Hand-over after the visit to the fruit growers' machinery ring

The ring's members share machines and mow the grass alleys of their orchards every ten days. They can't find tractor drivers, so they want a driverless, battery-electric rotary mower that one person can bring, start and leave. With the neighbouring rings I expect 40 a year.

What they need:
- A cut 60 inches wide, at heights from 45 to 125 mm, changed without tools. It should ride over humps, not scalp them.
- At least 7 km/h, on slopes up to 15 degrees, for an hour of heavy mowing on one charge.
- Clippings thrown to one side, under the trees. No blade may turn while the outlet is unguarded.
- It travels on their trailer: at most 2.2 m wide, 2.2 m long and 650 kg. The lowest trellis wires hang at 1.0 m, and it must pass below them.
- It uses what they stock: turf wheels 18 x 8.50-8 with four studs on 101.6 mm, and 521 mm blades with a 15.9 mm hole. Blade tips must stay under the mower standards' 96.5 m/s.
- If it touches a person or a trunk, it stops before anything hard gets there. Stop buttons at both ends and on the handset; no single fault may defeat them.
- With its power off it holds on the slope, yet a dead machine can be pushed away.
- It lives in dew, dust and wash-down. Repairs happen in a farm workshop with spanners, a drill and a welder.

Price: they will pay about 48,000 euros, so parts and labour must stay near 30,000.

The maker builds electric motors and has a sheet-metal and welding floor. There is no money for dies or moulds, and two fitters do all the assembly.

---

**What the slope and the turn ask of the wheels**

I plan for 550 kg, an estimate until one is weighed. On 15 degrees the mower pulls 550 × 9.81 × sin 15° = 1,400 N, plus about 420 N of rolling drag in grass. At the tyre's 225 mm radius, four driven wheels need 102 N m each. Two driven wheels with castors would need 204 N m each, and only part of the weight would give grip. So all four wheels drive, and the mower steers by running its sides at different speeds. That saves steering joints, but the tyres scrub. If they slide sideways at 0.7 of their load, a turn on the spot takes 0.7 × 1,350 N × 625/861 × 0.225 m = 154 N m a wheel. This sets the short-time torque.

**Sixty inches from 521 mm blades**

Three blades at 502 mm pitch cut 2 × 502 + 521 = 1,525 mm and overlap by 19 mm. In one straight row their circles would collide. I set the middle blade 180 mm ahead: the centres are then 533 mm apart, and the tips pass with 12 mm between them.

The deck hangs between the axles, with its sides in the gap between front and rear tyres. That keeps the machine short, but the tyres run about 200 mm outside the cut on each side. A strip beside the trunks, widened by the edges still to be drawn, stays for another tool.

One large motor with belts could turn the blades. It needs idlers, guards and spare belts, and the maker knows motors. Each spindle therefore gets its own 150 mm frameless motor, 9 N m at 3,400 rpm, or 3.2 kW. The tips run at 356 rad/s × 0.2605 m = 93 m/s. The finned housings are turned from 6061 bar. One left-hand bolt clamps each blade, so a blade that strikes a root can slip.

**A drive that fits inside carrier and rim**

Motor, brake and gearing lie in one line with the wheel: the first two between the carrier's cheeks, the last reaching into the rim. A 4.3 N m motor at 3,000 rpm drives a bought 30:1 planetary set. That gives 100 rpm, 8.5 km/h and 120 N m after losses. Peak is held to 300 N m, because the gear set is rated for 320. Cutting gears here would cost more than buying them.

The tyre's middle stands over the outer taper bearing, so the weight hardly bends the axle. Scrubbing does: 0.7 × 1,350 N × 225 mm = 213 N m, or 34 MPa in the 40 mm C45 axle. A spring-applied brake of 6 N m holds 180 N m at the wheel; parking on the slope needs 79.

Each drive sits on a folded 5 mm S355 carrier. With side edge, hood and pod cover off, eight M10 bolts and one plug release it, so the ring can swap a drive and send it back. Picked shims take up what welding and folding leave.

**One actuator for four corners**

Deck, motors and blades come to about 92 kg. Separate actuators would have to be kept in step, and each costs money. One self-locking 2,000 N actuator turns a front cross shaft, and two tie rods turn the rear one with it. The lever is 205 mm and the arms 140 mm, so lifting takes 903 N × 140/205 = 617 N.

If the deck jams, the full 2,000 N bends the front shaft between bearings 980 mm apart. A bare 25 mm bar would see about 306 MPa. A welded sleeve, 33.7 × 4 mm, sees 190 MPa of bending, or about 240 with the twist, even if it carries everything, against 355 for its steel.

The hangers are slotted, so the rollers can push the deck up by 40 mm. Stops under the frame end that at a cut height of 146 mm. An eccentric levels each corner.

**Frame and covers without a die**

The frame is welded 60 × 60 × 3 S235 tube with laser-cut legs. The deck is mostly 4 mm plate, with S355 for its top and front. At 40 a year, moulded hoods or cast housings can't repay their tools. Covers are laser-cut and folded 5052 aluminium, left bare, which also saves painting. Turned housings waste bar but need no patterns.

Two 51.2 V, 135 Ah batteries stand in a welded aluminium bay between the axles. The lift levers pass through its floor between foam wipers. Wheel inverters sit in vented pods above the wheel drives, and blade inverters in the rear bay. Pegs and draw latches hold the hoods, so nobody needs a tool to open the end bays.

**Stopping, and being moved when dead**

Two stop channels each have a controller and a relay; either one drops both main contactors and all four brakes. A coded switch lets the blades run only with the chute down. A 24 V pack plugged in at the rear lifts the brakes, so a dead machine can be pushed. On the slope it could run away, so the pack's lead, which comes with the mower, needs a button, not in the model yet: the brakes may lift only while it is held, and must set when it is let go.

Near an obstacle, and in every turn on the spot, as camera and radar look only ahead and behind, the computer must let no corner move faster than 0.2 m/s. The model's notes still give 0.4 near an obstacle, and no limit for turns. At 0.4 m/s, if 30 ms pass before the brakes act, 24 mm of the contact edge's 36 would remain. That asks for 3.3 m/s², or 102 N m a wheel on the level. Down the full slope it is 181, just over the brakes' 180. At 0.2 m/s, even if the edge's rail takes 11 mm, 19 remain, and the slope asks for 33 + 79 = 112.

**Cables that move**

Power and signals run along the bay and pass through grommets on their way to the pods. One hybrid cable serves each wheel drive. The blade cables hang in slack loops long enough for the whole lift.

**Two fitters, in this order**

Drives, spindles, bay and roof are built on the bench. The welded frame stands on trestles and takes drives, pods, lift shafts, battery bay, actuator and batteries. The deck is then raised from below and pinned. Electronics, bumpers, hoods and roof follow, then the wheels, and last the side edges outside them.

**Check against the brief**

- One person, no driver: to be tested. Computer, satellite receiver and handset radio are drawn; the software isn't written, and reception between the trees has to be tried.
- Cut width: met, 1,525 mm for 1,524.
- Cut height: met, 38 to 140 mm for 45 to 125. The actuator uses 149 of its 150 mm stroke, so its end switches need careful setting.
- Humps: to be tested. Float is 40 mm up to a cut of 106 mm, but only 21 mm at 125.
- Speed: met, 8.5 km/h for 7, in the clear; whether trunks beside the alley set off the creep is to be tested.
- Slope: met for torque, 102 of 120 N m. Grip on wet grass is to be tested.
- An hour's mowing: to be tested. Blades at full rating and wheels on the level take about 12.6 kWh with losses; the batteries hold 13.8. Half the hour up 15 degrees takes another 1,400 N × 4,250 m = 1.7 kWh before losses, of which descents return only part, so the blades' real load must be measured before the batteries' size is settled.
- Clippings to one side: met, by one outlet; whether they reach under the trees is to be tested.
- Outlet guarded: missed while the blades run down. The chute's switch cuts the blades off; how long they run on after the chute is lifted is to be tested. A lock must hold the chute down until they stand still. What tells it so, even with one fault, and what it has to bear when a hump lifts the chute, must be worked out.
- Size: met as drawn, 1,932 mm wide (1,964 with the chute down), 1,982 mm long and 876 mm to the aerial's tip, against 2,200 each way and wires at 1,000. Edges all round widen it to 2,108 mm; whether their brackets fit into the 92 left is to be checked. Raising the frame in the carriers' slots can add 80 mm to the height, which makes 956.
- Mass: 550 kg estimated, to be weighed.
- Stocked wheels and blades: met, 18 x 8.50-8 with four studs on 101.6 mm, and 521 mm with a 15.9 mm hole.
- Tip speed: met, 93 of 96.5 m/s at 3,400 rpm.
- Stop on touch: missed at the sides and low down. The edges are 1,422 mm long and 361 mm above the ground, so the tyres, up to 255 mm outside them, the lowered chute, up to 287 mm, and anyone lying on the ground rely on camera and radar. Stopping within the edge is to be tested. A turn on the spot swings the sides out too, so edges must run all round, outside tyres and chute, with a second row low enough for someone lying down; how low humps, ramps and the outlet allow has to be tried. The chute reaches 20 mm further out as it folds, so they take 2 × (711 + 287 + 20 + 36) = 2,108 mm of the trailer's 2,200, before brackets.
- Stop buttons and single faults: buttons at both ends and a radio stop are fitted; every fault is to be tested.
- Holding and pushing: met for brake torque, 180 against 79 N m, with release by the 24 V pack. The push isn't shown: 420 N in grass, plus the drag of gears and motors, which has to be measured. If it is too heavy, the drives need a way to uncouple.
- Dew, dust and wash-down: to be tested. The rear hood's air slots face upward and let rain in behind the sealed inverters, where the tub drains it.
- Farm repair: met for exchanging whole units, though many screws need hex keys beside the spanners; bearings inside the drives need a press.
- Cost: not costed. Parts and the two fitters' hours, for 40 a year, must be added up against the 30,000 euros. Bought gear sets, a single actuator, bare folded covers and no dies serve it.

**Still to be drawn**

The model that follows lacks all of these, and each holds up its release:
- the chute's lock
- longer and lower contact edges
- the brake pack's lead with its button
- the 0.2 m/s limit in its notes

design.py (build123d, millimetres) builds the pieces and their assembly, and ends with product, the parts list, where each made piece names the folder of its shop programs. Part 1 of 5:

FILE: design.py
"""Autonomous 60 inch field mower: four planetary hub drives, three direct-drive blades, a deck on a powered lift."""
import math

from build123d import *


# Running gear
TYRE_D, TYRE_W, TREAD_ROWS, TREAD_SLANT = 450, 210, 48, 14
TRACK, WHEELBASE = 1722, 1250
AXLE_Y, AXLE_Z = WHEELBASE / 2, TYRE_D / 2
STUD_PCD, WHEEL_PILOT = 101.6, 62  # 4 on 4 inch hub pattern

# Frame
TUBE, TUBE_WALL, TUBE_R = 60, 3, 6
FRAME_TOP = 410
FRAME_LOW = FRAME_TOP - TUBE
RAIL_X, RAIL_END = 490, 940
RAIL_IN, RAIL_OUT = RAIL_X - TUBE / 2, RAIL_X + TUBE / 2
INNER_CROSS_Y, END_CROSS_Y = 445, 850
BEARER_X, BEARER_W, BEARER_H, BEARER_WALL, BEARER_R = 230, 25, 50, 2.5, 5
LEG_T, LEG_Y, LEG_LOW, LEG_OUT, GUSSET_X = 10, 97, 186, 722, (470, 562)
TUB_X, TUB_Y, TUB_LOW, TUB_T = 469, (467, 874), 287, 2
TUB_PORT_X, TUB_PORT_Z = (280, 0, -280), 328
SHELF_X, SHELF_T, SHELF_DROP = (536, 735), 3, 46
SHELF_CABLE = (556, 42)
PROP_X, PROP_T, TOW_EYE = 165, 10, (905, 314)
SWITCH_PORT = (380, TUB_PORT_Z)  # the chute switch's lead enters the front tub here

# Wheel carriers
CARRIER_X, CARRIER_IN, CARRIER_Z, CARRIER_T = 735, 570, (112, 402), 5
SHIM_T, SKID_PLAY = 1.5, 0.5  # each shim is picked from 0.5 to 3 to fill what welding and folding leave
CARRIER_Y = LEG_Y + LEG_T + SHIM_T + CARRIER_T
CARRIER_BOLTS, SLOT_L = [(x, z) for x in (590, 700) for z in (200, 305)], 80
SKID_T, SKID_SCREW, SKID_TOP = 3, (708, 141), 166
SPLASH_SCREWS, SPLASH_Z = [(y, 156) for y in (-70, 0, 70)], (115, 183, 240)

# Wheel drive, along its axis from the carrier's outer face
RATIO = 30
HUB_FLANGE_R, HUB_PCD, HUB_BORE, HUB_END = 86, 154, 118, 145
REDUCER_Z, REDUCER_PCD = (10, 74), 98
TAPER_Z, HUB_SEAL_Z, AXLE_NUT_Z = (104, 116), 137, 85
HUB_NOSE_R, NUT_ROOM = 40.5, 78  # a stud backs out past the nose, and a KM8 socket goes over the nut
AXLE_FLANGE_Z = (150, 162)
MOTOR_R, MOTOR_END, MOTOR_PCD = 67.5, -72, 125
STATOR_Z, FRONT_BEARING_Z, REAR_BEARING_Z = -26, -17, -77
SHIELD_Z, CAP_END, CAP_T = -82, -159, 5
BRAKE_L, BRAKE_PCD, ENCODER_PITCH, HOLDER_L = 42.3, 72, 26, 20
LEAD_R, LEAD_HOLE, LEAD_STEP, SOCKET_R, SOCKET_L, MOTOR_PLUG_L = 48.5, 6, 10, 38, 28, 44
ROTOR_ENDS = (-128.5, 32)
AXLE_KEY, SUN_KEY, BRAKE_KEY = (10, 8, 32, 12.5, 57), (5, 5, 16, 4, 22), (5, 5, 16, 4, -97)  # width, height, length, floor, middle
GROOVE_Z, GROOVE_W, GROOVE_R = 3, 4, 56.6
CAP_FACE, SHIELD_GROOVE_Z = SHIELD_Z + 3, MOTOR_END + 1.1
CORD, CORD_GROOVE = 1.5, (2, 1.15)  # the small O-rings, and their groove's width and depth
WAVE_WASHERS = {35: (34.6, 29, 0.4, 1.7), 47: (46.6, 39.2, 0.6, 2.2)}  # by bearing seat: outside, bore, thickness, working height
TIGHT, SLIDE, BOND = 0.01, 0.015, 0.025  # on the radius: a press seat, a sliding seat, a glued seat
HOT_FIT = {42: 0.015, 52: 0.02}  # on the radius, by bearing seat in aluminium: it still grips at 80 C, and C4 bearings keep play when cold
STATOR_BOND, STATOR_NOTCH = 0.1, (3.6, 2)  # a glue line that bears the housing's growth; width and depth of the stack's keyway

# Pods
POD_IN, POD_OUT, POD_TOP, POD_LOW, POD_CHAMFER = 531, 743, 564, 280, 61
POD_HALF, POD_T, POD_RIM, VENT_T = 161, 2, 24, 3
POD_PLAY, POD_NUT_HOLE = 1, 7  # the cover's rims bear only on the nuts' heads, to which the vent plates spring in or out
POD_SCREWS = [(557, 551), (662, 551), (730, 470), (730, 318)]
VENT_FIRST, VENT_STEP, VENT_SLOT, VENT_COUNT = (579, 502), (12.6, -6.9), (50, 6), 9
VENT_Y = POD_HALF - POD_T - POD_PLAY - VENT_T
VENT_SCREWS = [(602, 382), (668, 382)]
POD_PORT_Z, INVERTER_X, INVERTER_HOLES = 478, 672, (104, 130)

# End bays and hoods
HOOD_X, HOOD_TOP, HOOD_LOW, HOOD_T = 524, 696, 512, 2
NOSE_Y, NOSE_Z, HOOD_BACK = -880, 551, -433
RIDGE_Y = NOSE_Y + HOOD_TOP - NOSE_Z
FACET_X, FACET_BACK, FACET_DROP = 400, -515, 102
RECESS, RECESS_V = (480, 110, 25), -5
CONTROL_U = [-6 + 88 * k for k in (-2, -1, 0, 1, 2)]
SERVICE_PORT, STATUS_LAMPS = (-50, 70), [(-22, 66), (52, 66)]
CHARGE_U, TOW_U = 120, -120
PANEL_HOLE = 22.3  # IEC 60947-5-1 switch hole
AERIAL_AT = (440, -478)
HOOD_SCREW, LATCH_Z, LATCH_Y, KEEPER_X = (-840, 528), 605, (-522, -498), 549
HOOD_PLAY, PEG_D, PEG_L, PEG_RUN, LEDGE_W = 2, 12, 6, 24, 18
WALL_TOP, WALL_FOOT, WALL_T = 540, 40, 2
WALL_SCREWS_X, WALL_SCREWS_Y, WALL_SCREW_X = (-330, 0, 330), (500, 790), 497
FASCIA_PORT = (-175, 478)
POD_LEADS, FASCIA_LEADS = [(6, 0, 14), (-9, 0, 8)], [(-3, 0, 5), (3, 0, 5)]  # place in the grommet, and diameter

# Battery bay and roof
BAY_Y, BAY_X, WING_X, WING_Y, BAY_T, FLOOR_T = 425, 636, 562, 325, 3, 4
FLOOR_TOP = FRAME_TOP + FLOOR_T
ROOF_Z, ROOF_X, ROOF_T, ROOF_BAND, ROOF_SEAM_X = 738, 528, 3, 30, 476
ROOF_PLAY, SEAT_W = (2, 2), 28  # a side, across and along; the width of the seats under its shoulders
ROOF_SCREW_X, ROOF_SCREWS = 620, [(y, 0) for y in (-250, 0, 250)]  # on the shoulders
FOAM_T, SEAL_OUT, SEAL_W = 12, 11, 26  # the hood and the bay wall squeeze the foam to 8
ANTENNA_X, ANTENNA_PCD, BEACON_PCD = 422, 110, 140
LANE_X, SIGNAL_Z, FEED_Z, PORT_Z, PORT_X = 440, 445, 500, 570, [56 * (k - 2.5) for k in range(6)]  # cable ways through the bulkheads
FLOOR_SCREWS = [(s * RAIL_X, y) for s in (1, -1) for y in (-360, -120, 120, 360)] + [(s * BEARER_X, y) for s in (1, -1) for y in (-350, 350)]
BATTERY, BATTERY_HOLES = (330, 560, 240), (240, 600)
CONTACTOR_AT, FUSE_BOX_AT, ISOLATOR_AT = [(-565, 70), (-565, 180)], (0, 368), (-80, 490)
FUSE_U, FUSE_PITCH, CONTACTOR_PITCH, ISOLATOR_PITCH = 90, 124, 72, 56

# Bumpers and their sensors
BUMPER_L, BUMPER_Y, BUMPER_LOW, BUMPER_T, BUMPER_DEEP = 1422, -955, 345, 3, 72
BUMPER_TOP = FRAME_TOP + BUMPER_T
BUMPER_BOLT_Y, STAY_X, STAY_T, STAY_SCREW_Y = -908, (585, 685), 4, -915
CRUSH_D, CRUSH_WALL, CRUSH_L = 14, 2.5, TUBE - 2 * TUBE_WALL - 0.1
EDGE_H, EDGE_OUT, EDGE_Z, EDGE_SCREWS, EDGE_LEAD_X, EDGE_BOOT = 50, 36, 386, (-640, -320, 0, 320, 640), 474, 24
CAMERA_AT, CAMERA, CAMERA_Z = (-250, -920), (60, 44, 50), 48
RADAR_AT, RADAR, RADAR_Z = (0, -921), (92, 26, 74), 52

# Equipment plates
PLATE, PLATE_Y = (880, 320, 8), 647
PLATE_TOP = TUB_LOW + TUB_T + PLATE[2]
PLATE_SCREWS = [(u, v) for u in (-420, 420) for v in (-140, 140)]
COMPUTER, COMPUTER_AT = (150, 200, 62), (-300, 0)
RECEIVER, RECEIVER_AT = (80, 110, 34), (-120, 72)
RADIO, RADIO_AT = (60, 90, 26), (-120, -75)
CONVERTER, CONVERTER_AT = (100, 170, 48), (320, 0)
FUSE_BOX = (76, 340, 70)
BOARD, BOARD_AT, STANDOFF_H = (230, 130, 1.6), (90, 0), 10
BOARD_HOLES = [(u, v) for u in (-109, 0, 109) for v in (-38, 38)]
PLUG_PITCH, PLUG_V = 25, 54
PLUG_ROWS = {1: ["rear left pod", "contactors", "beacon", "actuator", "batteries", "rear stop", "rear right pod", "blades", "chute"],
             -1: ["computer", "radio", "front left pod", "rear edge", "hood", "tow", "front right pod", "supply", "front edge"]}
BOARD_PLUGS = {name: (PLUG_PITCH * (k - 4), side * PLUG_V) for side, row in PLUG_ROWS.items() for k, name in enumerate(row)}
CASE, CASE_T, CASE_BOSS, CASE_GLAND_Z, CASE_LID_T = (260, 200, 86), 3, 8, 65, 4
INVERTER_PLUGS = [(-60, y, 65) for y in (-22, 8, SHELF_CABLE[1])]  # supply, signals, motor

# Deck
CUT_HEIGHT, CUT_RANGE = 50, (38, 140)
DECK_TOP, DECK_LOW, DECK_T = 154, 44, 4
DECK_X, DECK_FRONT, DECK_FLAT, DECK_SWEEP = 785, -400, 505, 75
LIP, LIP_X = 24, 352
BLADE_L, BLADE_T, BLADE_HOLE = 521, 6.35, 15.9  # 5/8 inch centre hole
BLADE_AT = [(502, 65), (0, -115), (-502, 65)]
CHAMBER_R = 275
RIB_X, RIB_H, RIB_L = 325, 30, 640
GUARD_Y, GUARD_H, GUARD_PITCH = -330, 58, 108
ROLLER_X, ROLLER_Y, ROLLER_Z, ROLLER_D, ROLLER_L, FORK_T = 430, -442, 58, 72, 124, 6
REAR_ROLLER_Y = 386
BAFFLE_SCREWS = [(x, 83) for x in (-240, -40, 160)]
BAFFLE_KNEES, BAFFLE_X, SIDE_SCREWS = [(-683, -173), (-502, -239)], (-275, 190), [(-12, 83), (-12, 130)]
OUTLET_Y, OUTLET_TOP, LINTEL_TOP = (-310, 50), 142, 196
CHUTE_X, CHUTE_Y, CHUTE_L, CHUTE_BACK, CHUTE_T = 761, (-318, 62), 255, 32, 3
CHUTE_UP, CHUTE_DOWN, CHUTE_MOUTH_X = 16, 120, 960  # its roof's angles from upright; where its cheeks end when it is down
CHUTE_BAR, CHUTE_BAR_D, CHUTE_BAR_THREAD = (5, 218), 16, 16
INTERLOCK, INTERLOCK_PITCH, INTERLOCK_Z, SWITCH_Y, MAGNET_X = (26, 36, 12), 22, 95, 95, 801

# Blade spindle, along its axis from the deck's top
BLADE_Z = CUT_HEIGHT - DECK_TOP
CAN_R, CAN_TOP, CAN_PILOT, CAN_PCD, LID_PCD = 92, 60, 120, 166, 164
FIN_Z, FIN_GAP, FIN_R = (26, 34, 42, 50), 4, 87
LID_TOP, LID_GLAND_R, ELBOW_H, ELBOW_L = 68, 60, 28, 46
NOSE_END, LOWER_BEARING_Z, UPPER_BEARING_Z, BLADE_STATOR_Z = -76, -65, 55, 18
SPINDLE_END, SPINDLE_KEY, PILOT_DEEP = -95, (6, 6, 20, 9, -81), 4
CLIP_GROOVE, CLIP_T = (55, 2.15), 2  # DIN 472 for a 52 bore
CLIP_PLAY = 0.25  # over the lower bearing, so that the circlip always finds its groove

# Deck lift
SHAFT_D, SHAFT_L, SHAFT_Y, JOURNAL_D, JOURNAL_L = 25, 1024, (-250, 350), 24.95, 45
SLEEVE_D, SLEEVE_WALL = 33.7, 4
PAD_T, BLOCK_H, BLOCK_PITCH = 12, 36.5, 105  # UCP205 foot
SHAFT_Z = FRAME_LOW - PAD_T - BLOCK_H
ARM_R, CRANK_R, LEVER_R, CRANK_X, CRANK_T = 140, 86, 205, 420, 15
LINK_T, LUG_H, FLOAT = 10, 30, 40
THROW, ECCENTRIC_D, ECCENTRIC_FLATS, ECCENTRIC_L = 4, 22, 30, 20
STOP_Y, STOP_GAP = (-130, 180), 6  # the frame stops a floating deck this far above the highest cut
HANGER_Y = (-382, 218)
DRAG_X, DRAG_DECK_Y, DRAG_PIVOT, DRAG_TOE_Y = BEARER_X - CRANK_T / 2, 55, (443, 223), 260
FORK_GAP, LEVER_T, ANCHOR, ACTUATOR_IN = 29, 10, (145, 495), 320
LEVER_SLOT_L, LUG_SLOT_L, WIPER_T = 150, 54, 6

UP = (Align.CENTER, Align.CENTER, Align.MIN)
DOWN = (Align.CENTER, Align.CENTER, Align.MAX)
PITCH = {3: 0.5, 4: 0.7, 5: 0.8, 6: 1, 8: 1.25, 10: 1.5, 12: 1.75}
CLINCH_HOLE = {4: 5.4, 5: 6.4, 6: 8.7, 8: 10.5}
RIVET_HOLE, RIVET_HEAD = 9, 11.4  # countersunk rivet nut M6
WIDE_HOLE = 8  # for an M6 flange bolt, with room for the welded frame's scatter
EDGE_BREAK = 0.3  # laser-cut metal that isn't tumbled is brushed while flat, which breaks its edges by this much; they are drawn square


# Features that many pieces share

def polar(r, degrees, centre=(0, 0)):
    return centre[0] + r * math.cos(math.radians(degrees)), centre[1] + r * math.sin(math.radians(degrees))


def circle_of(pcd, count, start=0):
    return [polar(pcd / 2, start + 360 * k / count) for k in range(count)]


def corners_of(along_x, along_y, centre=(0, 0)):
    return [(centre[0] + u * along_x / 2, centre[1] + v * along_y / 2) for u in (-1, 1) for v in (-1, 1)]


def outline(points, plane=Plane.XY):
    """A sketch through corners (x, y) or (x, y, corner radius)."""
    with BuildSketch(plane) as sketch:
        Polygon(*[p[:2] for p in points], align=None)
        for x, y, radius in (p for p in points if len(p) > 2):
            fillet(sketch.vertices().sort_by_distance((x, y, 0))[0], radius)
    return sketch.sketch


def discs(points, d, plane=Plane.XY):
    with BuildSketch(plane) as sketch:
        with Locations(*points):
            Circle(d / 2)
    return sketch.sketch


def slots(points, length, width, angle=0, plane=Plane.XY):
    with BuildSketch(plane) as sketch:
        with Locations(*points):
            SlotOverall(length, width, angle)
    return sketch.sketch


def windows(points, length, width, radius, plane=Plane.XY):
    with BuildSketch(plane) as sketch:
        with Locations(*points):
            RectangleRounded(length, width, radius)
    return sketch.sketch


def hexagon(flats, z=0):
    with BuildSketch(Plane.XY.offset(z)) as sketch:
        RegularPolygon(flats / 2, 6, major_radius=False)
    return sketch.sketch


def pierce(sketch, reach=15):
    """Cuts a sketch through whatever lies within reach on both sides of it."""
    extrude(sketch, amount=reach, both=True, mode=Mode.SUBTRACT)


def tap_depths(d, thread):
    """Tap drill and drilled depth of a blind thread."""
    return round(d - PITCH[d] + 0.001, 1), thread + 3 * PITCH[d]


def tap_blind(points, d, thread, plane):
    """Blind threads that go down from a plane, each with its drilled run-out and point."""
    core, depth = tap_depths(d, thread)
    with BuildPart(mode=Mode.PRIVATE) as hole:
        revolve(half_section([(0, 0), (d / 2, 0), (d / 2, -thread), (core / 2, -thread), (core / 2, -depth), (0, -depth - 0.3 * core)]), Axis.Z)
    add([plane.location * Pos(*p) * hole.part for p in points], mode=Mode.SUBTRACT)


def sink_for_rivet_nuts(points, z):
    """Holes in a tube's top wall, in which the nuts sit flush."""
    with BuildPart(mode=Mode.PRIVATE) as hole:
        revolve(half_section([(0, 0), (RIVET_HEAD / 2, 0), (RIVET_HOLE / 2, (RIVET_HOLE - RIVET_HEAD) / 2), (RIVET_HOLE / 2, -5), (0, -5)]), Axis.Z)
    add([Pos(*p, z) * hole.part for p in points], mode=Mode.SUBTRACT)


def chamfered(profile):
    """The corners (r, z) of a turned profile, in which (r, z, c) is a corner broken by c."""
    points = []
    for k, corner in enumerate(profile):
        if len(corner) == 2:
            points.append(corner)
            continue
        for other in (profile[k - 1], profile[(k + 1) % len(profile)]):
            share = corner[2] / math.dist(corner[:2], other[:2])
            points.append(tuple(a + (b - a) * share for a, b in zip(corner[:2], other)))
    return points


def half_section(profile):
    return outline(chamfered(profile), Plane.XZ)


def key_plane(key):
    """The floor of a keyway on the +x side of a shaft along z."""
    return Plane((key[3], 0, key[4]), x_dir=(0, 0, 1), z_dir=(1, 0, 0))


def mill_keyway(key):
    extrude(slots([(0, 0)], key[2], key[0], plane=key_plane(key)), amount=key[1], mode=Mode.SUBTRACT)


def hub_keyway_reach(key):
    return key[3] + key[1] + 0.3


def broach_keyway(key):
    with Locations((hub_keyway_reach(key) / 2, 0, 0)):
        Box(hub_keyway_reach(key), key[0], 400, mode=Mode.SUBTRACT)


def bend_radius(t):
    return {2: 2, 3: 4, 4: 5, 5: 6.5}[t]


def fold(t, into, *facets):
    """Folded sheet. Facets are corner lists on one face of the sheet, measured to sharp folds, and the metal lies toward
    `into` from the first. Each further facet starts with its two corners on an edge of an earlier one."""
    facets = [[Vector(p) for p in facet] for facet in facets]
    middles = [sum(facet, Vector()) / len(facet) for facet in facets]
    sides, trimmed, bends, r = [Vector(into).normalized()], list(facets), [], bend_radius(t)

    def on_edge(a, b, facet):
        return any(all((p - u).cross((v - u).normalized()).length < 0.01 for p in (a, b)) for u, v in zip(facet, facet[1:] + facet[:1]))

    def trim(facet, through, away):
        kept = []
        for u, v in zip(facet, facet[1:] + facet[:1]):
            du, dv = (u - through).dot(away), (v - through).dot(away)
            kept += [u] * (du < 1e-6) + ([u + (v - u) * (du / (du - dv))] if du * dv < -1e-9 else [])
        return kept

    for k, (a, b, *_) in list(enumerate(facets))[1:]:
        parent, along = next(j for j in range(k) if on_edge(a, b, facets[j])), (b - a).normalized()
        out, on = [(v - along * v.dot(along)).normalized() for v in (a - middles[parent], middles[k] - a)]
        angle, axis, side = out.get_angle(on), out.cross(on).normalized(), sides[parent]
        radius = r + t if on.dot(side) > 0 else -r
        setback = abs(radius) * math.tan(math.radians(angle / 2))
        sides.append(side.rotate(Axis((0, 0, 0), axis), angle))
        trimmed[parent], trimmed[k] = trim(trimmed[parent], a - out * setback, out), trim(trimmed[k], a + on * setback, -on)
        bends.append((parent, k, a - out * setback, a + on * setback, along, Axis(a - out * setback + side * radius, axis), angle))
    solids = [Solid.extrude(Face(Wire.make_polygon(facet)), side * t) for facet, side in zip(trimmed, sides)]
    for parent, k, start, end, along, axis, angle in bends:
        spans = [[(p - at).dot(along) for p in trimmed[j] if (p - at).cross(along).length < 1e-4] for j, at in ((parent, start), (k, end))]
        a, b = start + along * max(map(min, spans)), start + along * min(map(max, spans))
        solids.append(Solid.revolve(Face(Wire.make_polygon([a, b, b + sides[parent] * t, a + sides[parent] * t])), angle, axis))
    return solids[0].fuse(*solids[1:], tol=1e-4).clean()


def flange(a, b, way, short=0, mitre=0):
    """The facet of an edge flange on a to b: its ends stop short of the corners, and may be mitred."""
    a, b, way = Vector(a), Vector(b), Vector(way)
    along = (b - a).normalized()
    first, last = mitre if isinstance(mitre, tuple) else (mitre, mitre)
    a, b = a + along * short, b - along * short
    return [a, b, b + way - along * last, a + way + along * first]


def drawn_in(facet, *gaps):
    """A facet with each of its edges moved inward by its gap."""
    facet = [Vector(p) for p in facet]
    points = []
    for k, corner in enumerate(facet):
        back, on = (facet[k - 1] - corner).normalized(), (facet[(k + 1) % len(facet)] - corner).normalized()
        points.append(corner + (on * gaps[k - 1] + back * gaps[k]) / back.cross(on).length)
    return points


def level(z):
    return Plane.XY.offset(z)


def across(y):
    """The plane at y, sketched in x and z."""
    return Plane.XZ.offset(-y)


def beside(x):
    """The plane at x, sketched in y and z."""
    return Plane.YZ.offset(x)


def tube_section(w, h, wall, radius):
    with BuildSketch(Plane.XZ) as sketch:
        RectangleRounded(w, h, radius)
        RectangleRounded(w - 2 * wall, h - 2 * wall, radius - wall, mode=Mode.SUBTRACT)
    return sketch.sketch


# Welded frame

RAIL_NUTS = [(WALL_SCREW_X - RAIL_X, s * y) for s in (1, -1) for y in WALL_SCREWS_Y] + [(0, y) for x, y in FLOOR_SCREWS if x == RAIL_X]
MEMBER_NUTS, BEARER_NUTS = [(0, x) for x in WALL_SCREWS_X], [(0, y) for x, y in FLOOR_SCREWS if x == BEARER_X]
RAIL_PORT_Y = 770  # the contact edge's lead leaves the rail here
BEARER_L = 2 * INNER_CROSS_Y - TUBE
ANCHOR_L = 2 * BEARER_X - BEARER_W


def make_rail():
    with BuildPart() as rail:
        extrude(tube_section(TUBE, TUBE, TUBE_WALL, TUBE_R), amount=RAIL_END, both=True)
        sink_for_rivet_nuts(RAIL_NUTS, TUBE / 2)
        pierce(discs([(0, BUMPER_BOLT_Y), (0, -BUMPER_BOLT_Y)], 9), TUBE)
        pierce(discs([(RAIL_PORT_Y, 0), (-RAIL_PORT_Y, 0)], 20, beside(-TUBE / 2)))
    return rail.part


def make_cross_member():
    with BuildPart() as member:
        extrude(tube_section(TUBE, TUBE, TUBE_WALL, TUBE_R), amount=RAIL_IN, both=True)
        sink_for_rivet_nuts(MEMBER_NUTS, TUBE / 2)
    return member.part


def make_bearer():
    with BuildPart() as bearer:
        extrude(tube_section(BEARER_W, BEARER_H, BEARER_WALL, BEARER_R), amount=BEARER_L / 2, both=True)
        sink_for_rivet_nuts(BEARER_NUTS, BEARER_H / 2)
    return bearer.part


def make_anchor_tube():
    with BuildPart() as tube:
        extrude(tube_section(BEARER_H, BEARER_W, BEARER_WALL, BEARER_R), amount=ANCHOR_L / 2, both=True)
        pierce(discs([(0, 0)], 6, level(-BEARER_W / 2)), 5)  # weld vent
    return tube.part


def make_anchor_lug():
    rise = ANCHOR[1] - FRAME_TOP
    with BuildPart() as lug:
        extrude(outline([(-20, 0), (20, 0), (17, rise + 17, 15), (-17, rise + 17, 15)]), amount=LEVER_T)
        pierce(discs([(0, rise)], 10.3))
    return lug.part


def make_drag_lug():
    """It is welded across the cross member and along the bearer, and reaches over the rear lift shaft."""
    (y, z), face, under = DRAG_PIVOT, INNER_CROSS_Y - TUBE / 2 - 0.5, FRAME_TOP - BEARER_H
    with BuildPart() as lug:
        extrude(outline([(y + 21, z - 22, 20), (y + 21, FRAME_LOW), (face, FRAME_LOW), (face, under), (DRAG_TOE_Y, under), (DRAG_TOE_Y, under - 12),
                         (SHAFT_Y[1] + 20, SHAFT_Z + 22, 12), (y - 17, z - 22, 20)]), amount=CRANK_T)
        pierce(discs([DRAG_PIVOT], 12))
    return lug.part


def make_deck_stop():
    drop = FRAME_LOW - (DECK_TOP + CUT_RANGE[1] - CUT_HEIGHT + STOP_GAP)
    with BuildPart() as stop:
        extrude(outline([(-15, 0), (-15, -drop, 5), (15, -drop, 5), (15, 0)]), amount=LINK_T)
    return stop.part


def prop_outline():
    """From the flat of an end cross member into the bumper's channel, 1 short of its web."""
    root, tip = END_CROSS_Y + TUBE / 2, -BUMPER_Y - BUMPER_T - 1
    return [(root, FRAME_TOP - TUBE_R), (tip, FRAME_TOP - TUBE_R, 3), (tip, FRAME_LOW + TUBE_R, 3), (root, FRAME_LOW + TUBE_R)]


def make_bumper_prop():
    with BuildPart() as prop:
        extrude(outline(prop_outline()), amount=PROP_T)
    return prop.part


def make_tow_eye():
    """A bumper prop with an eye below it, for a 20 mm shackle."""
    (y, z), (*upper, (root, low)) = TOW_EYE, prop_outline()
    with BuildPart() as eye:
        extrude(outline([*upper, (y + 18, low, 3), (y + 18, z + 24), (y + 25, z + 12, 10), (y + 25, z - 25, 22), (root, z - 25, 22)]), amount=PROP_T)
        pierce(discs([TOW_EYE], 24))
    return eye.part


def make_bearing_pad():
    with BuildPart() as pad:
        extrude(windows([(0, 0)], 40, 144, 6), amount=PAD_T)
        pierce(discs([(0, -BLOCK_PITCH / 2), (0, BLOCK_PITCH / 2)], 10))
    return pad.part


def make_leg():
    with BuildPart() as leg:
        extrude(outline([(GUSSET_X[0], FRAME_LOW), (GUSSET_X[1], LEG_LOW), (LEG_OUT, LEG_LOW, 6), (LEG_OUT, FRAME_TOP),
                         (RAIL_OUT, FRAME_TOP), (RAIL_OUT, FRAME_LOW)]), amount=LEG_T)
        pierce(discs(CARRIER_BOLTS, 10))
        pierce(slots([(645, 300)], 160, 56, 90))  # lightening
    return leg.part


def make_pod_shelf():
    top = FRAME_TOP + SHELF_T
    a, b, c, d = (SHELF_X[0], -VENT_Y, top), (SHELF_X[1], -VENT_Y, top), (SHELF_X[1], VENT_Y, top), (SHELF_X[0], VENT_Y, top)
    with BuildPart() as shelf:
        add(fold(SHELF_T, (0, 0, -1), [a, b, c, d], flange(a, b, (0, 0, -SHELF_DROP)), flange(c, d, (0, 0, -SHELF_DROP))))
        pierce(discs(VENT_SCREWS, CLINCH_HOLE[6], across(0)), POD_HALF)
        pierce(discs(corners_of(*INVERTER_HOLES, (INVERTER_X, 0)), CLINCH_HOLE[5], level(top)))
        pierce(discs([SHELF_CABLE], 25, level(top)))
    return shelf.part


def plain_tub():
    rim = [(-TUB_X, -TUB_Y[1], TUB_LOW), (TUB_X, -TUB_Y[1], TUB_LOW), (TUB_X, -TUB_Y[0], TUB_LOW), (-TUB_X, -TUB_Y[0], TUB_LOW)]
    with BuildPart() as tub:
        add(fold(TUB_T, (0, 0, 1), rim, *[flange(rim[k - 1], rim[k], (0, 0, FRAME_LOW - TUB_LOW), TUB_T + 0.3) for k in (1, 3, 0, 2)]))
        pierce(discs([(u, v - PLATE_Y) for u, v in PLATE_SCREWS], 6.6, level(TUB_LOW)))
        pierce(discs([(x, -END_CROSS_Y) for x in (-400, 400)], 8, level(TUB_LOW)))  # drains
    return tub.part


def make_front_tub():
    with BuildPart() as tub:
        add(plain_tub())
        pierce(discs([SWITCH_PORT], 20, across(-TUB_Y[0])))
    return tub.part


def make_rear_tub():
    with BuildPart() as tub:
        add(plain_tub())
        pierce(discs([(x, TUB_PORT_Z) for x in TUB_PORT_X], 25, across(-TUB_Y[0])))
        pierce(slots([(18 * k, TUB_PORT_Z - 6) for k in range(-15, 16)], 32, 6, 90, across(-TUB_Y[1])), 5)  # air inlet of the blade inverters
    return tub.part


# Wheel carriers and drives

def make_wheel_carrier():
    low, top = CARRIER_Z
    web = [(CARRIER_X, -CARRIER_Y, low), (CARRIER_X, CARRIER_Y, low), (CARRIER_X, CARRIER_Y, top), (CARRIER_X, -CARRIER_Y, top)]
    cheek = (CARRIER_IN - CARRIER_X, 0, 0)
    with BuildPart() as carrier:
        add(fold(CARRIER_T, (-1, 0, 0), web, flange(web[1], web[2], cheek), flange(web[3], web[0], cheek)))
        pierce(discs([(0, AXLE_Z)], HUB_BORE + 0.4, beside(CARRIER_X)))
        pierce(discs([(y, AXLE_Z + z) for y, z in circle_of(HUB_PCD, 6, 30)], 9, beside(CARRIER_X)))
        pierce(slots([(x, z + SLOT_L / 2) for x, z in CARRIER_BOLTS], SLOT_L + 11, 11, 90, across(0)), POD_HALF)  # sets the ride height
        pierce(discs([SKID_SCREW], 6.6, across(0)), POD_HALF)
    return carrier.part


def make_carrier_shim():
    heights = [z for _, z in CARRIER_BOLTS[:2]]
    with BuildPart() as shim:
        extrude(windows([(0, sum(heights) / 2)], 32, heights[1] - heights[0] + 28, 5), amount=SHIM_T)
        pierce(discs([(0, z) for z in heights], 12))
    return shim.part


def make_skid_plate():
    y, low, out = CARRIER_Y - CARRIER_T - SKID_PLAY, CARRIER_Z[0], CARRIER_X - CARRIER_T - bend_radius(CARRIER_T)
    sole = [(CARRIER_IN, -y, low), (out, -y, low), (out, y, low), (CARRIER_IN, y, low)]
    with BuildPart() as skid:
        add(fold(SKID_T, (0, 0, 1), sole, flange(sole[3], sole[0], (0, 0, SKID_TOP - low), SKID_T + 0.5),
                 flange(sole[0], sole[1], (0, 0, 44)), flange(sole[2], sole[3], (0, 0, 44))))
        pierce(discs([SKID_SCREW], CLINCH_HOLE[6], across(0)), POD_HALF)
        pierce(discs(SPLASH_SCREWS, CLINCH_HOLE[6], beside(CARRIER_IN)))
    return skid.part


def make_splash_plate():
    """It keeps clippings from the motor's cap; its ears bear on the carrier's cheeks, so that the skid can't turn on its two screws."""
    low, ear, top = SPLASH_Z
    half = [(CARRIER_Y, low, 4), (CARRIER_Y, ear, 4), (LEG_Y - 3, ear, 3), (LEG_Y - 3, top, 8)]
    with BuildPart() as plate:
        extrude(outline(half + [(-y, z, r) for y, z, r in half[::-1]]), amount=SKID_T)
        pierce(discs(SPLASH_SCREWS, 6.6))
    return plate.part


CUP_R = 34 - 2 * TIGHT
# The mouth has a 20 degree lead-in for the motor's O-ring; reducer and bearings are packed with grease for life
HUB_HOUSING = [(HUB_BORE / 2 + 0.9, 0), (HUB_FLANGE_R, 0, 0.5), (HUB_FLANGE_R, 16, 1), (67, 16), (67, 98), (HUB_NOSE_R, 110), (HUB_NOSE_R, HUB_END, 1),
               (36, HUB_END, 0.8), (36, HUB_SEAL_Z), (CUP_R, HUB_SEAL_Z, 0.5), (CUP_R, TAPER_Z[1]), (31, TAPER_Z[1]), (31, TAPER_Z[0]),
               (CUP_R, TAPER_Z[0]), (CUP_R, AXLE_NUT_Z + 3, 1), (NUT_ROOM / 2, AXLE_NUT_Z + 3), (NUT_ROOM / 2, REDUCER_Z[1], 1), (HUB_BORE / 2, REDUCER_Z[1]),
               (HUB_BORE / 2, 2.5)]
HUB_BOLTS, REDUCER_SCREWS, REDUCER_THREAD = circle_of(HUB_PCD, 6), circle_of(REDUCER_PCD, 4, 45), 18


def make_hub_housing():
    with BuildPart() as housing:
        revolve(half_section(HUB_HOUSING), Axis.Z)
        pierce(discs(HUB_BOLTS, 8), 17)
        tap_blind(REDUCER_SCREWS, 8, REDUCER_THREAD, Plane((0, 0, REDUCER_Z[1]), x_dir=(1, 0, 0), z_dir=(0, 0, -1)))
    return housing.part


AXLE_THREAD = (40, 1.5, 75, AXLE_NUT_Z + 1)  # for a KM8 nut
AXLE_RELIEF = (18.8, 3, AXLE_THREAD[3] - 1.5)  # the thread's run-out groove: root, width, start
AXLE = [(0, 38), (17.5 - SLIDE, 38, 1), (17.5 - SLIDE, AXLE_THREAD[2]), (20, AXLE_THREAD[2], 1), (20, AXLE_THREAD[3]), (20 + TIGHT, AXLE_THREAD[3] + 1),
        (20 + TIGHT, TAPER_Z[1] + 19), (25, TAPER_Z[1] + 19, 1.5), (25, AXLE_FLANGE_Z[0]), (66, AXLE_FLANGE_Z[0], 1), (66, AXLE_FLANGE_Z[1], 1),
        (WHEEL_PILOT / 2 - 0.1, AXLE_FLANGE_Z[1]), (WHEEL_PILOT / 2 - 0.1, AXLE_FLANGE_Z[1] + 8, 1), (0, AXLE_FLANGE_Z[1] + 8)]
STUDS = circle_of(STUD_PCD, 4, 45)


def make_wheel_axle():
    """The reducer's output slides on to its keyed end."""
    root, width, low = AXLE_RELIEF
    with BuildPart() as axle:
        revolve(half_section(AXLE), Axis.Z)
        revolve(half_section([(root, low), (21, low), (21, low + width), (root, low + width)]), Axis.Z, mode=Mode.SUBTRACT)
        pierce(discs(STUDS, 13, level(AXLE_FLANGE_Z[0])))
        mill_keyway(AXLE_KEY)
    return axle.part


MOTOR_FLANGE_Z, MOTOR_BORE_R, MOTOR_DOG_Z = -CARRIER_T - 10, 57.5 + STATOR_BOND, STATOR_Z - 15
MOTOR_HOUSING = [(MOTOR_BORE_R, MOTOR_END, 0.5), (MOTOR_R, MOTOR_END, 0.5), (MOTOR_R, MOTOR_FLANGE_Z), (HUB_FLANGE_R, MOTOR_FLANGE_Z, 1),
                 (HUB_FLANGE_R, -CARRIER_T, 0.5), (HUB_BORE / 2 - 0.03, -CARRIER_T), (HUB_BORE / 2 - 0.03, REDUCER_Z[0] - 0.5, 0.8),
                 (50, REDUCER_Z[0] - 0.5, 0.5), (50, 0), (18, 0), (18, FRONT_BEARING_Z + 12), (21 - HOT_FIT[42], FRONT_BEARING_Z + 12),
                 (21 - HOT_FIT[42], FRONT_BEARING_Z, 0.5), (55.8, FRONT_BEARING_Z), (55.8, STATOR_Z), (MOTOR_BORE_R, STATOR_Z)]
CAP_SCREWS, CAP_THREAD = circle_of(MOTOR_PCD, 4, 45), 11


def make_motor_housing():
    with BuildPart() as housing:
        revolve(half_section(MOTOR_HOUSING), Axis.Z)
        revolve(half_section([(GROOVE_R, GROOVE_Z), (60, GROOVE_Z), (60, GROOVE_Z + GROOVE_W), (GROOVE_R, GROOVE_Z + GROOVE_W)]), Axis.Z, mode=Mode.SUBTRACT)
        pierce(discs(HUB_BOLTS, 9, level(MOTOR_FLANGE_Z)))
        pierce(discs([(0, MOTOR_DOG_Z)], 5, beside(MOTOR_R)))
        tap_blind(CAP_SCREWS, 5, CAP_THREAD, Plane((0, 0, MOTOR_END), x_dir=(1, 0, 0), z_dir=(0, 0, -1)))
    return housing.part


SHIELD_FACE = REAR_BEARING_Z + 10
SHIELD_SEAT_Z, SHIELD_GROOVE_R, CAP_BORE_R = REAR_BEARING_Z - WAVE_WASHERS[35][3], MOTOR_BORE_R - BOND - CORD_GROOVE[1], 54
END_SHIELD = [(14.2, SHIELD_Z, 0.5), (CAP_BORE_R - 0.03, SHIELD_Z, 0.5), (CAP_BORE_R - 0.03, CAP_FACE), (MOTOR_R, CAP_FACE, 0.5), (MOTOR_R, MOTOR_END, 0.5),
              (MOTOR_BORE_R - BOND, MOTOR_END), (MOTOR_BORE_R - BOND, SHIELD_FACE, 0.8), (17.5 + SLIDE, SHIELD_FACE, 0.5), (17.5 + SLIDE, SHIELD_SEAT_Z),
              (14.2, SHIELD_SEAT_Z)]
BRAKE_SCREWS = circle_of(BRAKE_PCD, 3)
LEAD_HOLES = [polar(LEAD_R, 180 + LEAD_STEP * (k - 1.5)) for k in range(4)]  # three phases and the sensors' lead, outside the brake


def make_end_shield():
    """The rear bearing slides in it, against a wave washer."""
    low, high = SHIELD_GROOVE_Z, SHIELD_GROOVE_Z + CORD_GROOVE[0]
    with BuildPart() as shield:
        revolve(half_section(END_SHIELD), Axis.Z)
        revolve(half_section([(SHIELD_GROOVE_R, low), (58, low), (58, high), (SHIELD_GROOVE_R, high)]), Axis.Z, mode=Mode.SUBTRACT)
        pierce(discs(CAP_SCREWS, 5.5, level(MOTOR_END)))
        pierce(discs(BRAKE_SCREWS, 4, level(MOTOR_END)))
        pierce(discs(LEAD_HOLES, LEAD_HOLE, level(MOTOR_END)))
    return shield.part


CAP_FLANGE_Z = SHIELD_Z - 6
BRAKE_CAP = [(0, CAP_END), (57, CAP_END, 2), (57, CAP_FLANGE_Z), (MOTOR_R, CAP_FLANGE_Z, 0.5), (MOTOR_R, CAP_FACE, 0.5),
             (CAP_BORE_R + CORD_GROOVE[0], CAP_FACE), (CAP_BORE_R + CORD_GROOVE[0], CAP_FACE - CORD_GROOVE[1]), (CAP_BORE_R, CAP_FACE - CORD_GROOVE[1]),
             (CAP_BORE_R, CAP_END + CAP_T), (0, CAP_END + CAP_T)]
ENCODER_SCREWS = circle_of(ENCODER_PITCH, 2, 90)


def make_brake_cap():
    """The room behind the brake lets the leads fan out; their pins pass the socket's hole, and are clipped in from outside."""
    with BuildPart() as cap:
        revolve(half_section(BRAKE_CAP), Axis.Z)
        pierce(discs(CAP_SCREWS, 5.5, level(SHIELD_Z)))
        pierce(discs(ENCODER_SCREWS, 3.4, level(CAP_END)))
        pierce(discs([(-SOCKET_R, 0)], 25, level(CAP_END)))  # M25 x 1.5 motor socket
    return cap.part


ROTOR_SHAFT = [(0, ROTOR_ENDS[0] + 10), (4, ROTOR_ENDS[0] + 10), (4, ROTOR_ENDS[0]), (6.99, ROTOR_ENDS[0], 0.5), (6.99, REAR_BEARING_Z),
               (8.5 + TIGHT / 2, REAR_BEARING_Z, 0.5), (8.5 + TIGHT / 2, SHIELD_FACE), (10.5, SHIELD_FACE), (10.5, STATOR_Z - 32), (15 - BOND, STATOR_Z - 32, 1),
               (15 - BOND, STATOR_Z), (18, STATOR_Z, 0.5), (18, STATOR_Z + 5, 0.5), (12.5, STATOR_Z + 5), (12.5, FRONT_BEARING_Z),
               (10 + TIGHT / 2, FRONT_BEARING_Z), (10 + TIGHT / 2, FRONT_BEARING_Z + 12, 0.5), (6.99, FRONT_BEARING_Z + 12), (6.99, ROTOR_ENDS[1], 0.8), (0, ROTOR_ENDS[1])]


def make_rotor_shaft():
    with BuildPart() as shaft:
        revolve(half_section(ROTOR_SHAFT), Axis.Z)
        mill_keyway(SUN_KEY)
        mill_keyway(BRAKE_KEY)
    return shaft.part


MAGNET_HOLDER = [(0, 3 - HOLDER_L), (3.05, 3 - HOLDER_L), (3.05, -HOLDER_L), (6, -HOLDER_L, 0.5), (6, 0), (4 - BOND, 0), (4 - BOND, 9, 0.5), (0, 9)]


def make_magnet_holder():
    """Aluminium: it keeps the encoder's magnet clear of the steel shaft and of the brake's field."""
    with BuildPart() as holder:
        revolve(half_section(MAGNET_HOLDER), Axis.Z)
    return holder.part


# Pods

POD_SECTION = [(POD_IN, FRAME_TOP + 6), (POD_IN, POD_TOP), (POD_OUT - POD_CHAMFER, POD_TOP), (POD_OUT, POD_TOP - POD_CHAMFER), (POD_OUT, POD_LOW)]


def make_pod_cover():
    mitres = [0, POD_RIM, POD_RIM * math.tan(math.pi / 8), POD_RIM * math.tan(math.pi / 8), 0]
    panels, rims = [], []
    for k in (1, 2, 3, 0):
        (x0, z0), (x1, z1) = POD_SECTION[k:k + 2]
        panel = [(x0, POD_HALF, z0), (x0, -POD_HALF, z0), (x1, -POD_HALF, z1), (x1, POD_HALF, z1)]
        panels.append(panel if k else panel[::-1])
        inward = Vector(z1 - z0, 0, x0 - x1).normalized() * POD_RIM
        rims += [flange((x0, y, z0), (x1, y, z1), inward, 0.4, (mitres[k], mitres[k + 1])) for y in (-POD_HALF, POD_HALF)]
    with BuildPart() as cover:
        add(fold(POD_T, (0, 0, -1), *panels, *rims))
        pierce(discs(POD_SCREWS, 6.5, across(0)), 2 * POD_HALF)
        pierce(discs([(0, AXLE_Z)], 2 * HUB_FLANGE_R + 12, beside(POD_OUT)))  # clears the hub
        pierce(slots([(0, POD_PORT_Z - 50)], 160, 60, 90, beside(POD_IN)))  # lifts off over the cables
    return cover.part


def make_vent_plate():
    gap = POD_T + bend_radius(POD_T) + 0.5
    corner = POD_CHAMFER + gap * math.tan(math.pi / 8)
    with BuildPart() as plate:
        extrude(outline([(POD_IN + gap, POD_LOW + 33), (POD_IN + 37, POD_LOW + 5), (POD_OUT - gap, POD_LOW + 5), (POD_OUT - gap, POD_TOP - corner),
                         (POD_OUT - corner, POD_TOP - gap), (POD_IN + gap, POD_TOP - gap)]), amount=VENT_T)
        pierce(slots([(VENT_FIRST[0] + k * VENT_STEP[0], VENT_FIRST[1] + k * VENT_STEP[1]) for k in range(VENT_COUNT)], *VENT_SLOT, 90))
        pierce(discs(POD_SCREWS, POD_NUT_HOLE))
        pierce(discs(VENT_SCREWS, 6.6))
    return plate.part


# End bays and hoods

WALL_X, WALL_Y = HOOD_X - HOOD_T - HOOD_PLAY, NOSE_Y + HOOD_T + HOOD_PLAY
WALL_SCREWS = [(x, -END_CROSS_Y) for x in WALL_SCREWS_X] + [(s * WALL_SCREW_X, -y) for s in (1, -1) for y in WALL_SCREWS_Y]
SLOPE = Plane((0, (NOSE_Y + RIDGE_Y) / 2, (NOSE_Z + HOOD_TOP) / 2), x_dir=(1, 0, 0), z_dir=(0, -1, 1))
TRAY_FLOOR = Plane(SLOPE.location * Pos(0, RECESS_V, -RECESS[2]))


def make_bay_wall():
    back, rest = HOOD_BACK, HOOD_TOP - HOOD_T
    fascia = [(-WALL_X, WALL_Y, FRAME_TOP), (WALL_X, WALL_Y, FRAME_TOP), (WALL_X, WALL_Y, WALL_TOP), (-WALL_X, WALL_Y, WALL_TOP)]
    sides = [[(x, WALL_Y, WALL_TOP), (x, WALL_Y, FRAME_TOP), (x, back, FRAME_TOP), (x, back, rest), (x, back - 34, rest), (x, back - 48, WALL_TOP)]
             for x in (WALL_X, -WALL_X)]
    feet = [flange(side[1], side[2], (-s * WALL_FOOT, 0, 0), 0.4, (WALL_FOOT, 0)) for s, side in zip((1, -1), sides)]
    ledges = [flange(side[3], side[4], (-s * LEDGE_W, 0, 0)) for s, side in zip((1, -1), sides)]  # they lead the hood in and carry its back
    with BuildPart() as wall:
        add(fold(WALL_T, (0, 1, 0), fascia, *sides, flange(fascia[0], fascia[1], (0, WALL_FOOT, 0), 0.4, WALL_FOOT), *feet, *ledges))
        pierce(discs(WALL_SCREWS, WIDE_HOLE, level(FRAME_TOP)))
        pierce(discs([FASCIA_PORT], 20, across(WALL_Y)))
        pierce(discs([(-AXLE_Y, POD_PORT_Z)], 40, beside(0)), 2 * WALL_X)
        pierce(discs([HOOD_SCREW], CLINCH_HOLE[6], beside(0)), 2 * WALL_X)
    return wall.part


def hood_points(s):
    """The corners of the facet on one side of a hood: on the ridge, on the slope's edge, on the top's edge."""
    return (s * FACET_X, RIDGE_Y, HOOD_TOP), (s * HOOD_X, RIDGE_Y - FACET_DROP, HOOD_TOP - FACET_DROP), (s * HOOD_X, FACET_BACK, HOOD_TOP)


def hood_skin():
    (a0, b0, c0), (a1, b1, c1) = hood_points(-1), hood_points(1)
    n0, n1 = (-HOOD_X, NOSE_Y, NOSE_Z), (HOOD_X, NOSE_Y, NOSE_Z)
    top = [a0, a1, c1, (HOOD_X, HOOD_BACK, HOOD_TOP), (-HOOD_X, HOOD_BACK, HOOD_TOP), c0]
    return fold(HOOD_T, (0, 0, -1), top, [a0, a1, b1, n1, n0, b0], flange(n0, n1, (0, 0, HOOD_LOW - NOSE_Z)))


def make_front_hood():
    with BuildPart() as hood:
        add(hood_skin())
        pierce(windows([(0, RECESS_V)], *RECESS[:2], 1, SLOPE), 5)
        pierce(discs([SERVICE_PORT], PANEL_HOLE, SLOPE), 5)
        pierce(discs(STATUS_LAMPS, 8.2, SLOPE), 5)
        pierce(discs([AERIAL_AT], 12.3, level(HOOD_TOP)))
    return hood.part


def make_rear_hood():
    with BuildPart() as hood:
        add(hood_skin())
        pierce(discs([(0, 0), (TOW_U, 0)], PANEL_HOLE, SLOPE), 5)
        pierce(discs([(CHARGE_U, 0)], 40.3, SLOPE), 5)
        pierce(slots([(s * (220 + 18 * k), -10) for s in (1, -1) for k in range(9)], 90, 6, 90, SLOPE), 5)  # air for the blade inverters
    return hood.part


def make_hood_side():
    """Its slot runs down over a peg at 45 degrees, so that the hood meets its seal from the front and the latches hold its nose down too."""
    (a, b, c), x, (y, z) = hood_points(1), HOOD_X, HOOD_SCREW
    side = [c, b, (x, NOSE_Y, NOSE_Z), (x, NOSE_Y, HOOD_LOW), (x, HOOD_BACK, HOOD_LOW), (x, HOOD_BACK, HOOD_TOP)]
    with BuildPart() as cheek:
        add(fold(HOOD_T, (-1, 0, 0), drawn_in(side, 0, HOOD_T + 0.2, HOOD_T, 0, 0, HOOD_T), drawn_in([c, b, a], 0, 1.3, 1.1)))
        pierce(slots([polar(PEG_RUN, -45, (y, z - 0.3))], 2 * PEG_RUN + PEG_D + 0.6, PEG_D + 0.6, -45, beside(x)), 5)
        pierce(outline([(y + 12, z - 6), (y + 12, HOOD_LOW - 2), (y + 44, HOOD_LOW - 2)], beside(x)), 5)  # lead-in
        pierce(discs([(y, LATCH_Z) for y in LATCH_Y], CLINCH_HOLE[4], beside(x)), 5)
    return cheek.part


def make_hood_side_left():
    with BuildPart() as cheek:
        add(mirror(make_hood_side(), Plane.YZ, mode=Mode.PRIVATE))
    return cheek.part


def make_control_tray():
    """Its upper corners are welded shut; the lower ones drain on to the end cross member, ahead of the equipment."""
    u, v = RECESS[0] / 2 + HOOD_T, RECESS[1] / 2 + HOOD_T
    floor = [(-u, -v, -HOOD_T), (u, -v, -HOOD_T), (u, v, -HOOD_T), (-u, v, -HOOD_T)]
    with BuildPart() as tray:
        add(fold(HOOD_T, (0, 0, 1), floor, *[flange(floor[k - 1], floor[k], (0, 0, RECESS[2]), HOOD_T + 0.3) for k in (1, 3, 0, 2)]))
        pierce(discs([(u, 0) for u in CONTROL_U], PANEL_HOLE))
    return tray.part

def make_hood_seal():
    x, z = HOOD_X + SEAL_OUT, HOOD_TOP + SEAL_OUT
    with BuildPart() as seal:
        extrude(outline([(-x, FLOOR_TOP + 6), (-x + SEAL_W, FLOOR_TOP + 6), (-x + SEAL_W, z - SEAL_W, 5), (x - SEAL_W, z - SEAL_W, 5),
                         (x - SEAL_W, FLOOR_TOP + 6), (x, FLOOR_TOP + 6), (x, z, 18), (-x, z, 18)]), amount=FOAM_T)
    return seal.part


# Battery bay and roof

SHOULDER = ROOF_X + ROOF_Z  # x + z along the roof's shoulders
UNDER_ROOF = SHOULDER - 6
SHOULDERS = {s: Plane((s * ROOF_SCREW_X, 0, SHOULDER - ROOF_SCREW_X), x_dir=(0, 1, 0), z_dir=(s, 0, 1)) for s in (1, -1)}
CONTACTOR_SCREWS = [(x + s * CONTACTOR_PITCH / 2 * math.sqrt(0.5), y + s * CONTACTOR_PITCH / 2 * math.sqrt(0.5)) for x, y in CONTACTOR_AT for s in (1, -1)]
BATTERY_BOLTS = [p for s in (1, -1) for p in corners_of(*BATTERY_HOLES, (s * BEARER_X, 0))]
SIGNAL_PORTS, FEED_PORTS = [[(s * LANE_X, z) for s in (1, -1)] for z in (SIGNAL_Z, FEED_Z)]
SMALL_PORTS = [(x, PORT_Z) for x in PORT_X]
FORK_X = [s * (FORK_GAP + LEVER_T) / 2 for s in (1, -1)]
KEEPER_SCREWS = [(s * KEEPER_X, LATCH_Z + dz) for s in (1, -1) for dz in (-17, 17)]


def module_holes(size, centre=(0, 0)):
    """The four holes in the ears of a cased electronic unit."""
    return corners_of(size[0] - 20, size[1] + 20, centre)


FUSE_BOX_SCREWS = [(FUSE_BOX_AT[0] + v, FUSE_BOX_AT[1] + u) for u, v in module_holes(FUSE_BOX)]


def make_battery_floor():
    quarter = [(BAY_X + 2, WING_Y + 1), (WING_X + 1, BAY_Y + 2)]
    rim = quarter + [(-x, y) for x, y in quarter[::-1]] + [(-x, -y) for x, y in quarter] + [(x, -y) for x, y in quarter[::-1]]
    with BuildPart() as floor:
        extrude(outline(rim), amount=FLOOR_T)
        pierce(discs(FLOOR_SCREWS, WIDE_HOLE))
        pierce(discs(BATTERY_BOLTS, CLINCH_HOLE[8]))
        pierce(discs(CONTACTOR_SCREWS + FUSE_BOX_SCREWS, CLINCH_HOLE[5]))
        for y, length in ((SHAFT_Y[0], LEVER_SLOT_L), (ANCHOR[0], LUG_SLOT_L)):
            pierce(windows([(x, y) for x in FORK_X], LEVER_T + 6, length, 3))
    return floor.part


def wiper(slot_l, slit_l, slit_w):
    """A foam pad over two slots in the battery floor; the edges of its slits press on what comes through."""
    with BuildPart() as pad:
        extrude(windows([(0, 0)], 90, slot_l + 40, 8), amount=WIPER_T)
        pierce(slots([(x, 0) for x in FORK_X], slit_l, slit_w, 90))
    return pad.part


def make_lever_wiper():
    return wiper(LEVER_SLOT_L, LEVER_SLOT_L, 4.5)


def make_lug_wiper():
    return wiper(LUG_SLOT_L, LUG_SLOT_L - 11, LEVER_T - 3)


def make_rear_bulkhead():
    top, knee = ROOF_Z - ROOF_T - bend_radius(ROOF_T) - 0.5, UNDER_ROOF - WING_X
    face = [(-WING_X, -BAY_Y, FLOOR_TOP), (WING_X, -BAY_Y, FLOOR_TOP), (WING_X, -BAY_Y, knee), (UNDER_ROOF - top, -BAY_Y, top),
            (top - UNDER_ROOF, -BAY_Y, top), (-WING_X, -BAY_Y, knee)]
    wings = [[(s * WING_X, -BAY_Y, FLOOR_TOP), (s * WING_X, -BAY_Y, knee), (s * BAY_X, -WING_Y, UNDER_ROOF - BAY_X), (s * BAY_X, -WING_Y, FLOOR_TOP)] for s in (1, -1)]
    with BuildPart() as bulkhead:
        add(fold(BAY_T, (0, 1, 0), face, *wings))
        pierce(discs(SIGNAL_PORTS, 40, across(-BAY_Y)))
        pierce(discs(SMALL_PORTS, 25, across(-BAY_Y)))
        pierce(discs(KEEPER_SCREWS, CLINCH_HOLE[4], across(-BAY_Y)), 4)
    return bulkhead.part


def make_front_bulkhead():
    with BuildPart() as bulkhead:
        add(make_rear_bulkhead())
        pierce(discs(FEED_PORTS, 25, across(-BAY_Y)))
    return bulkhead.part


def side_of_bay(s):
    """Its top is folded in as a seat for the roof's shoulder: the roof centres itself between the two, whatever width the bay has come to."""
    x, y, knee = s * BAY_X, WING_Y - 1.9, SHOULDER - ROOF_T * math.sqrt(2) - BAY_X
    wall = [(x, -y, FLOOR_TOP), (x, y, FLOOR_TOP), (x, y, knee), (x, -y, knee)]
    with BuildPart() as side:
        add(fold(BAY_T, (-s, 0, 0), wall, flange(wall[2], wall[3], (-s * SEAT_W, 0, SEAT_W))))
        pierce(discs(ROOF_SCREWS, CLINCH_HOLE[6], SHOULDERS[s]), 8)
    return side.part


def make_bay_side():
    return side_of_bay(1)


def make_isolator_side():
    with BuildPart() as side:
        add(side_of_bay(-1))
        pierce(discs([ISOLATOR_AT], 52, beside(-BAY_X)))
        pierce(discs(corners_of(ISOLATOR_PITCH, ISOLATOR_PITCH, ISOLATOR_AT), 5.5, beside(-BAY_X)))
    return side.part


ANTENNA_SCREWS, BEACON_SCREWS = circle_of(ANTENNA_PCD, 3, 90), circle_of(BEACON_PCD, 3, -90)


def make_roof():
    out, y = BAY_X + ROOF_PLAY[0] + ROOF_T, BAY_Y + ROOF_PLAY[1] + ROOF_T
    top = [(-ROOF_X, -y, ROOF_Z), (ROOF_X, -y, ROOF_Z), (ROOF_X, y, ROOF_Z), (-ROOF_X, y, ROOF_Z)]
    shoulders = [[(s * u, v, SHOULDER - u) for u, v in ((ROOF_X, -y), (ROOF_X, y), (WING_X, y), (out, WING_Y), (out, -WING_Y), (WING_X, -y))] for s in (1, -1)]
    drop = (0, 0, -ROOF_BAND)
    with BuildPart() as roof:
        add(fold(ROOF_T, (0, 0, -1), top, *shoulders, *[flange(s[3], s[4], drop) for s in shoulders],
                 flange(top[0], top[1], drop, 4), flange(top[2], top[3], drop, 4)))
        for plane in SHOULDERS.values():
            pierce(slots(ROOF_SCREWS, 11, 7, 90, plane), 5)
        # The seams near the bands' ends are slits
        pierce(slots([(s * ROOF_SEAM_X, ROOF_Z - ROOF_BAND) for s in (1, -1)], ROOF_BAND + 2, 2, 90, across(0)), 2 * BAY_Y)
        pierce(discs([(x, 0) for x in (-ANTENNA_X, 0, ANTENNA_X)], 22, level(ROOF_Z)))
        pierce(discs([(s * ANTENNA_X + u, v) for s in (1, -1) for u, v in ANTENNA_SCREWS], 5.5, level(ROOF_Z)))
        pierce(discs(BEACON_SCREWS, CLINCH_HOLE[4], level(ROOF_Z)))
    return roof.part


def make_equipment_plate(holes):
    with BuildPart() as plate:
        extrude(windows([(0, 0)], *PLATE[:2], 8), amount=PLATE[2])
        pierce(discs(PLATE_SCREWS, 6))
        pierce(discs(holes, 5))
    return plate.part


CASE_EARS, CASE_POSTS = corners_of(CASE[0] + 20, CASE[1] - 20), corners_of(CASE[0] - 16, CASE[1] - 16)
BLADE_INVERTER_U = [-x - INVERTER_PLUGS[2][1] for x in TUB_PORT_X]
MODULE_SCREWS = [p for size, at in ((COMPUTER, COMPUTER_AT), (RECEIVER, RECEIVER_AT), (RADIO, RADIO_AT), (CONVERTER, CONVERTER_AT)) for p in module_holes(size, at)]
MODULE_SCREWS += [(BOARD_AT[0] + u, BOARD_AT[1] + v) for u, v in CASE_EARS]


def make_control_plate():
    return make_equipment_plate(MODULE_SCREWS)


def make_inverter_plate():
    return make_equipment_plate([p for u in BLADE_INVERTER_U for p in corners_of(*INVERTER_HOLES[::-1], (u, 0))])


def make_safety_board():
    with BuildPart() as board:
        Box(*BOARD, align=UP)
        pierce(discs(BOARD_HOLES, 3.2))
    return board.part


# Bumpers

STAY_SCREWS = [(x, STAY_SCREW_Y) for x, _ in VENT_SCREWS]
CAMERA_SCREWS, RADAR_FOOT_SCREWS = [(-14, 0), (14, 0)], [(-28, 24), (28, 24)]
SENSOR_SCREWS = [(x + u, y + v) for (x, y), holes in ((CAMERA_AT, CAMERA_SCREWS), (RADAR_AT, RADAR_FOOT_SCREWS)) for u, v in holes]
RADAR_SCREWS = [(-30, RADAR_Z), (30, RADAR_Z)]


def make_bumper_beam():
    x = BUMPER_L / 2
    web = [(-x, BUMPER_Y, BUMPER_LOW), (x, BUMPER_Y, BUMPER_LOW), (x, BUMPER_Y, BUMPER_TOP), (-x, BUMPER_Y, BUMPER_TOP)]
    top = level(BUMPER_TOP)
    with BuildPart() as beam:
        add(fold(BUMPER_T, (0, 1, 0), web, flange(web[0], web[1], (0, 28, 0)), flange(web[2], web[3], (0, BUMPER_DEEP, 0))))
        pierce(discs([(s * RAIL_X, BUMPER_BOLT_Y) for s in (1, -1)], 9, top))
        pierce(discs([(s * u, v) for s in (1, -1) for u, v in STAY_SCREWS], 6.6, top))
        pierce(discs(SENSOR_SCREWS, CLINCH_HOLE[5], top))
        pierce(discs([(u, EDGE_Z) for u in EDGE_SCREWS], 5.5, across(BUMPER_Y)))
        pierce(discs([(EDGE_LEAD_X, EDGE_Z)], 10, across(BUMPER_Y)))
    return beam.part


def make_crush_tube():
    with BuildPart() as tube:
        Cylinder(CRUSH_D / 2, CRUSH_L)
        Hole(CRUSH_D / 2 - CRUSH_WALL)
    return tube.part
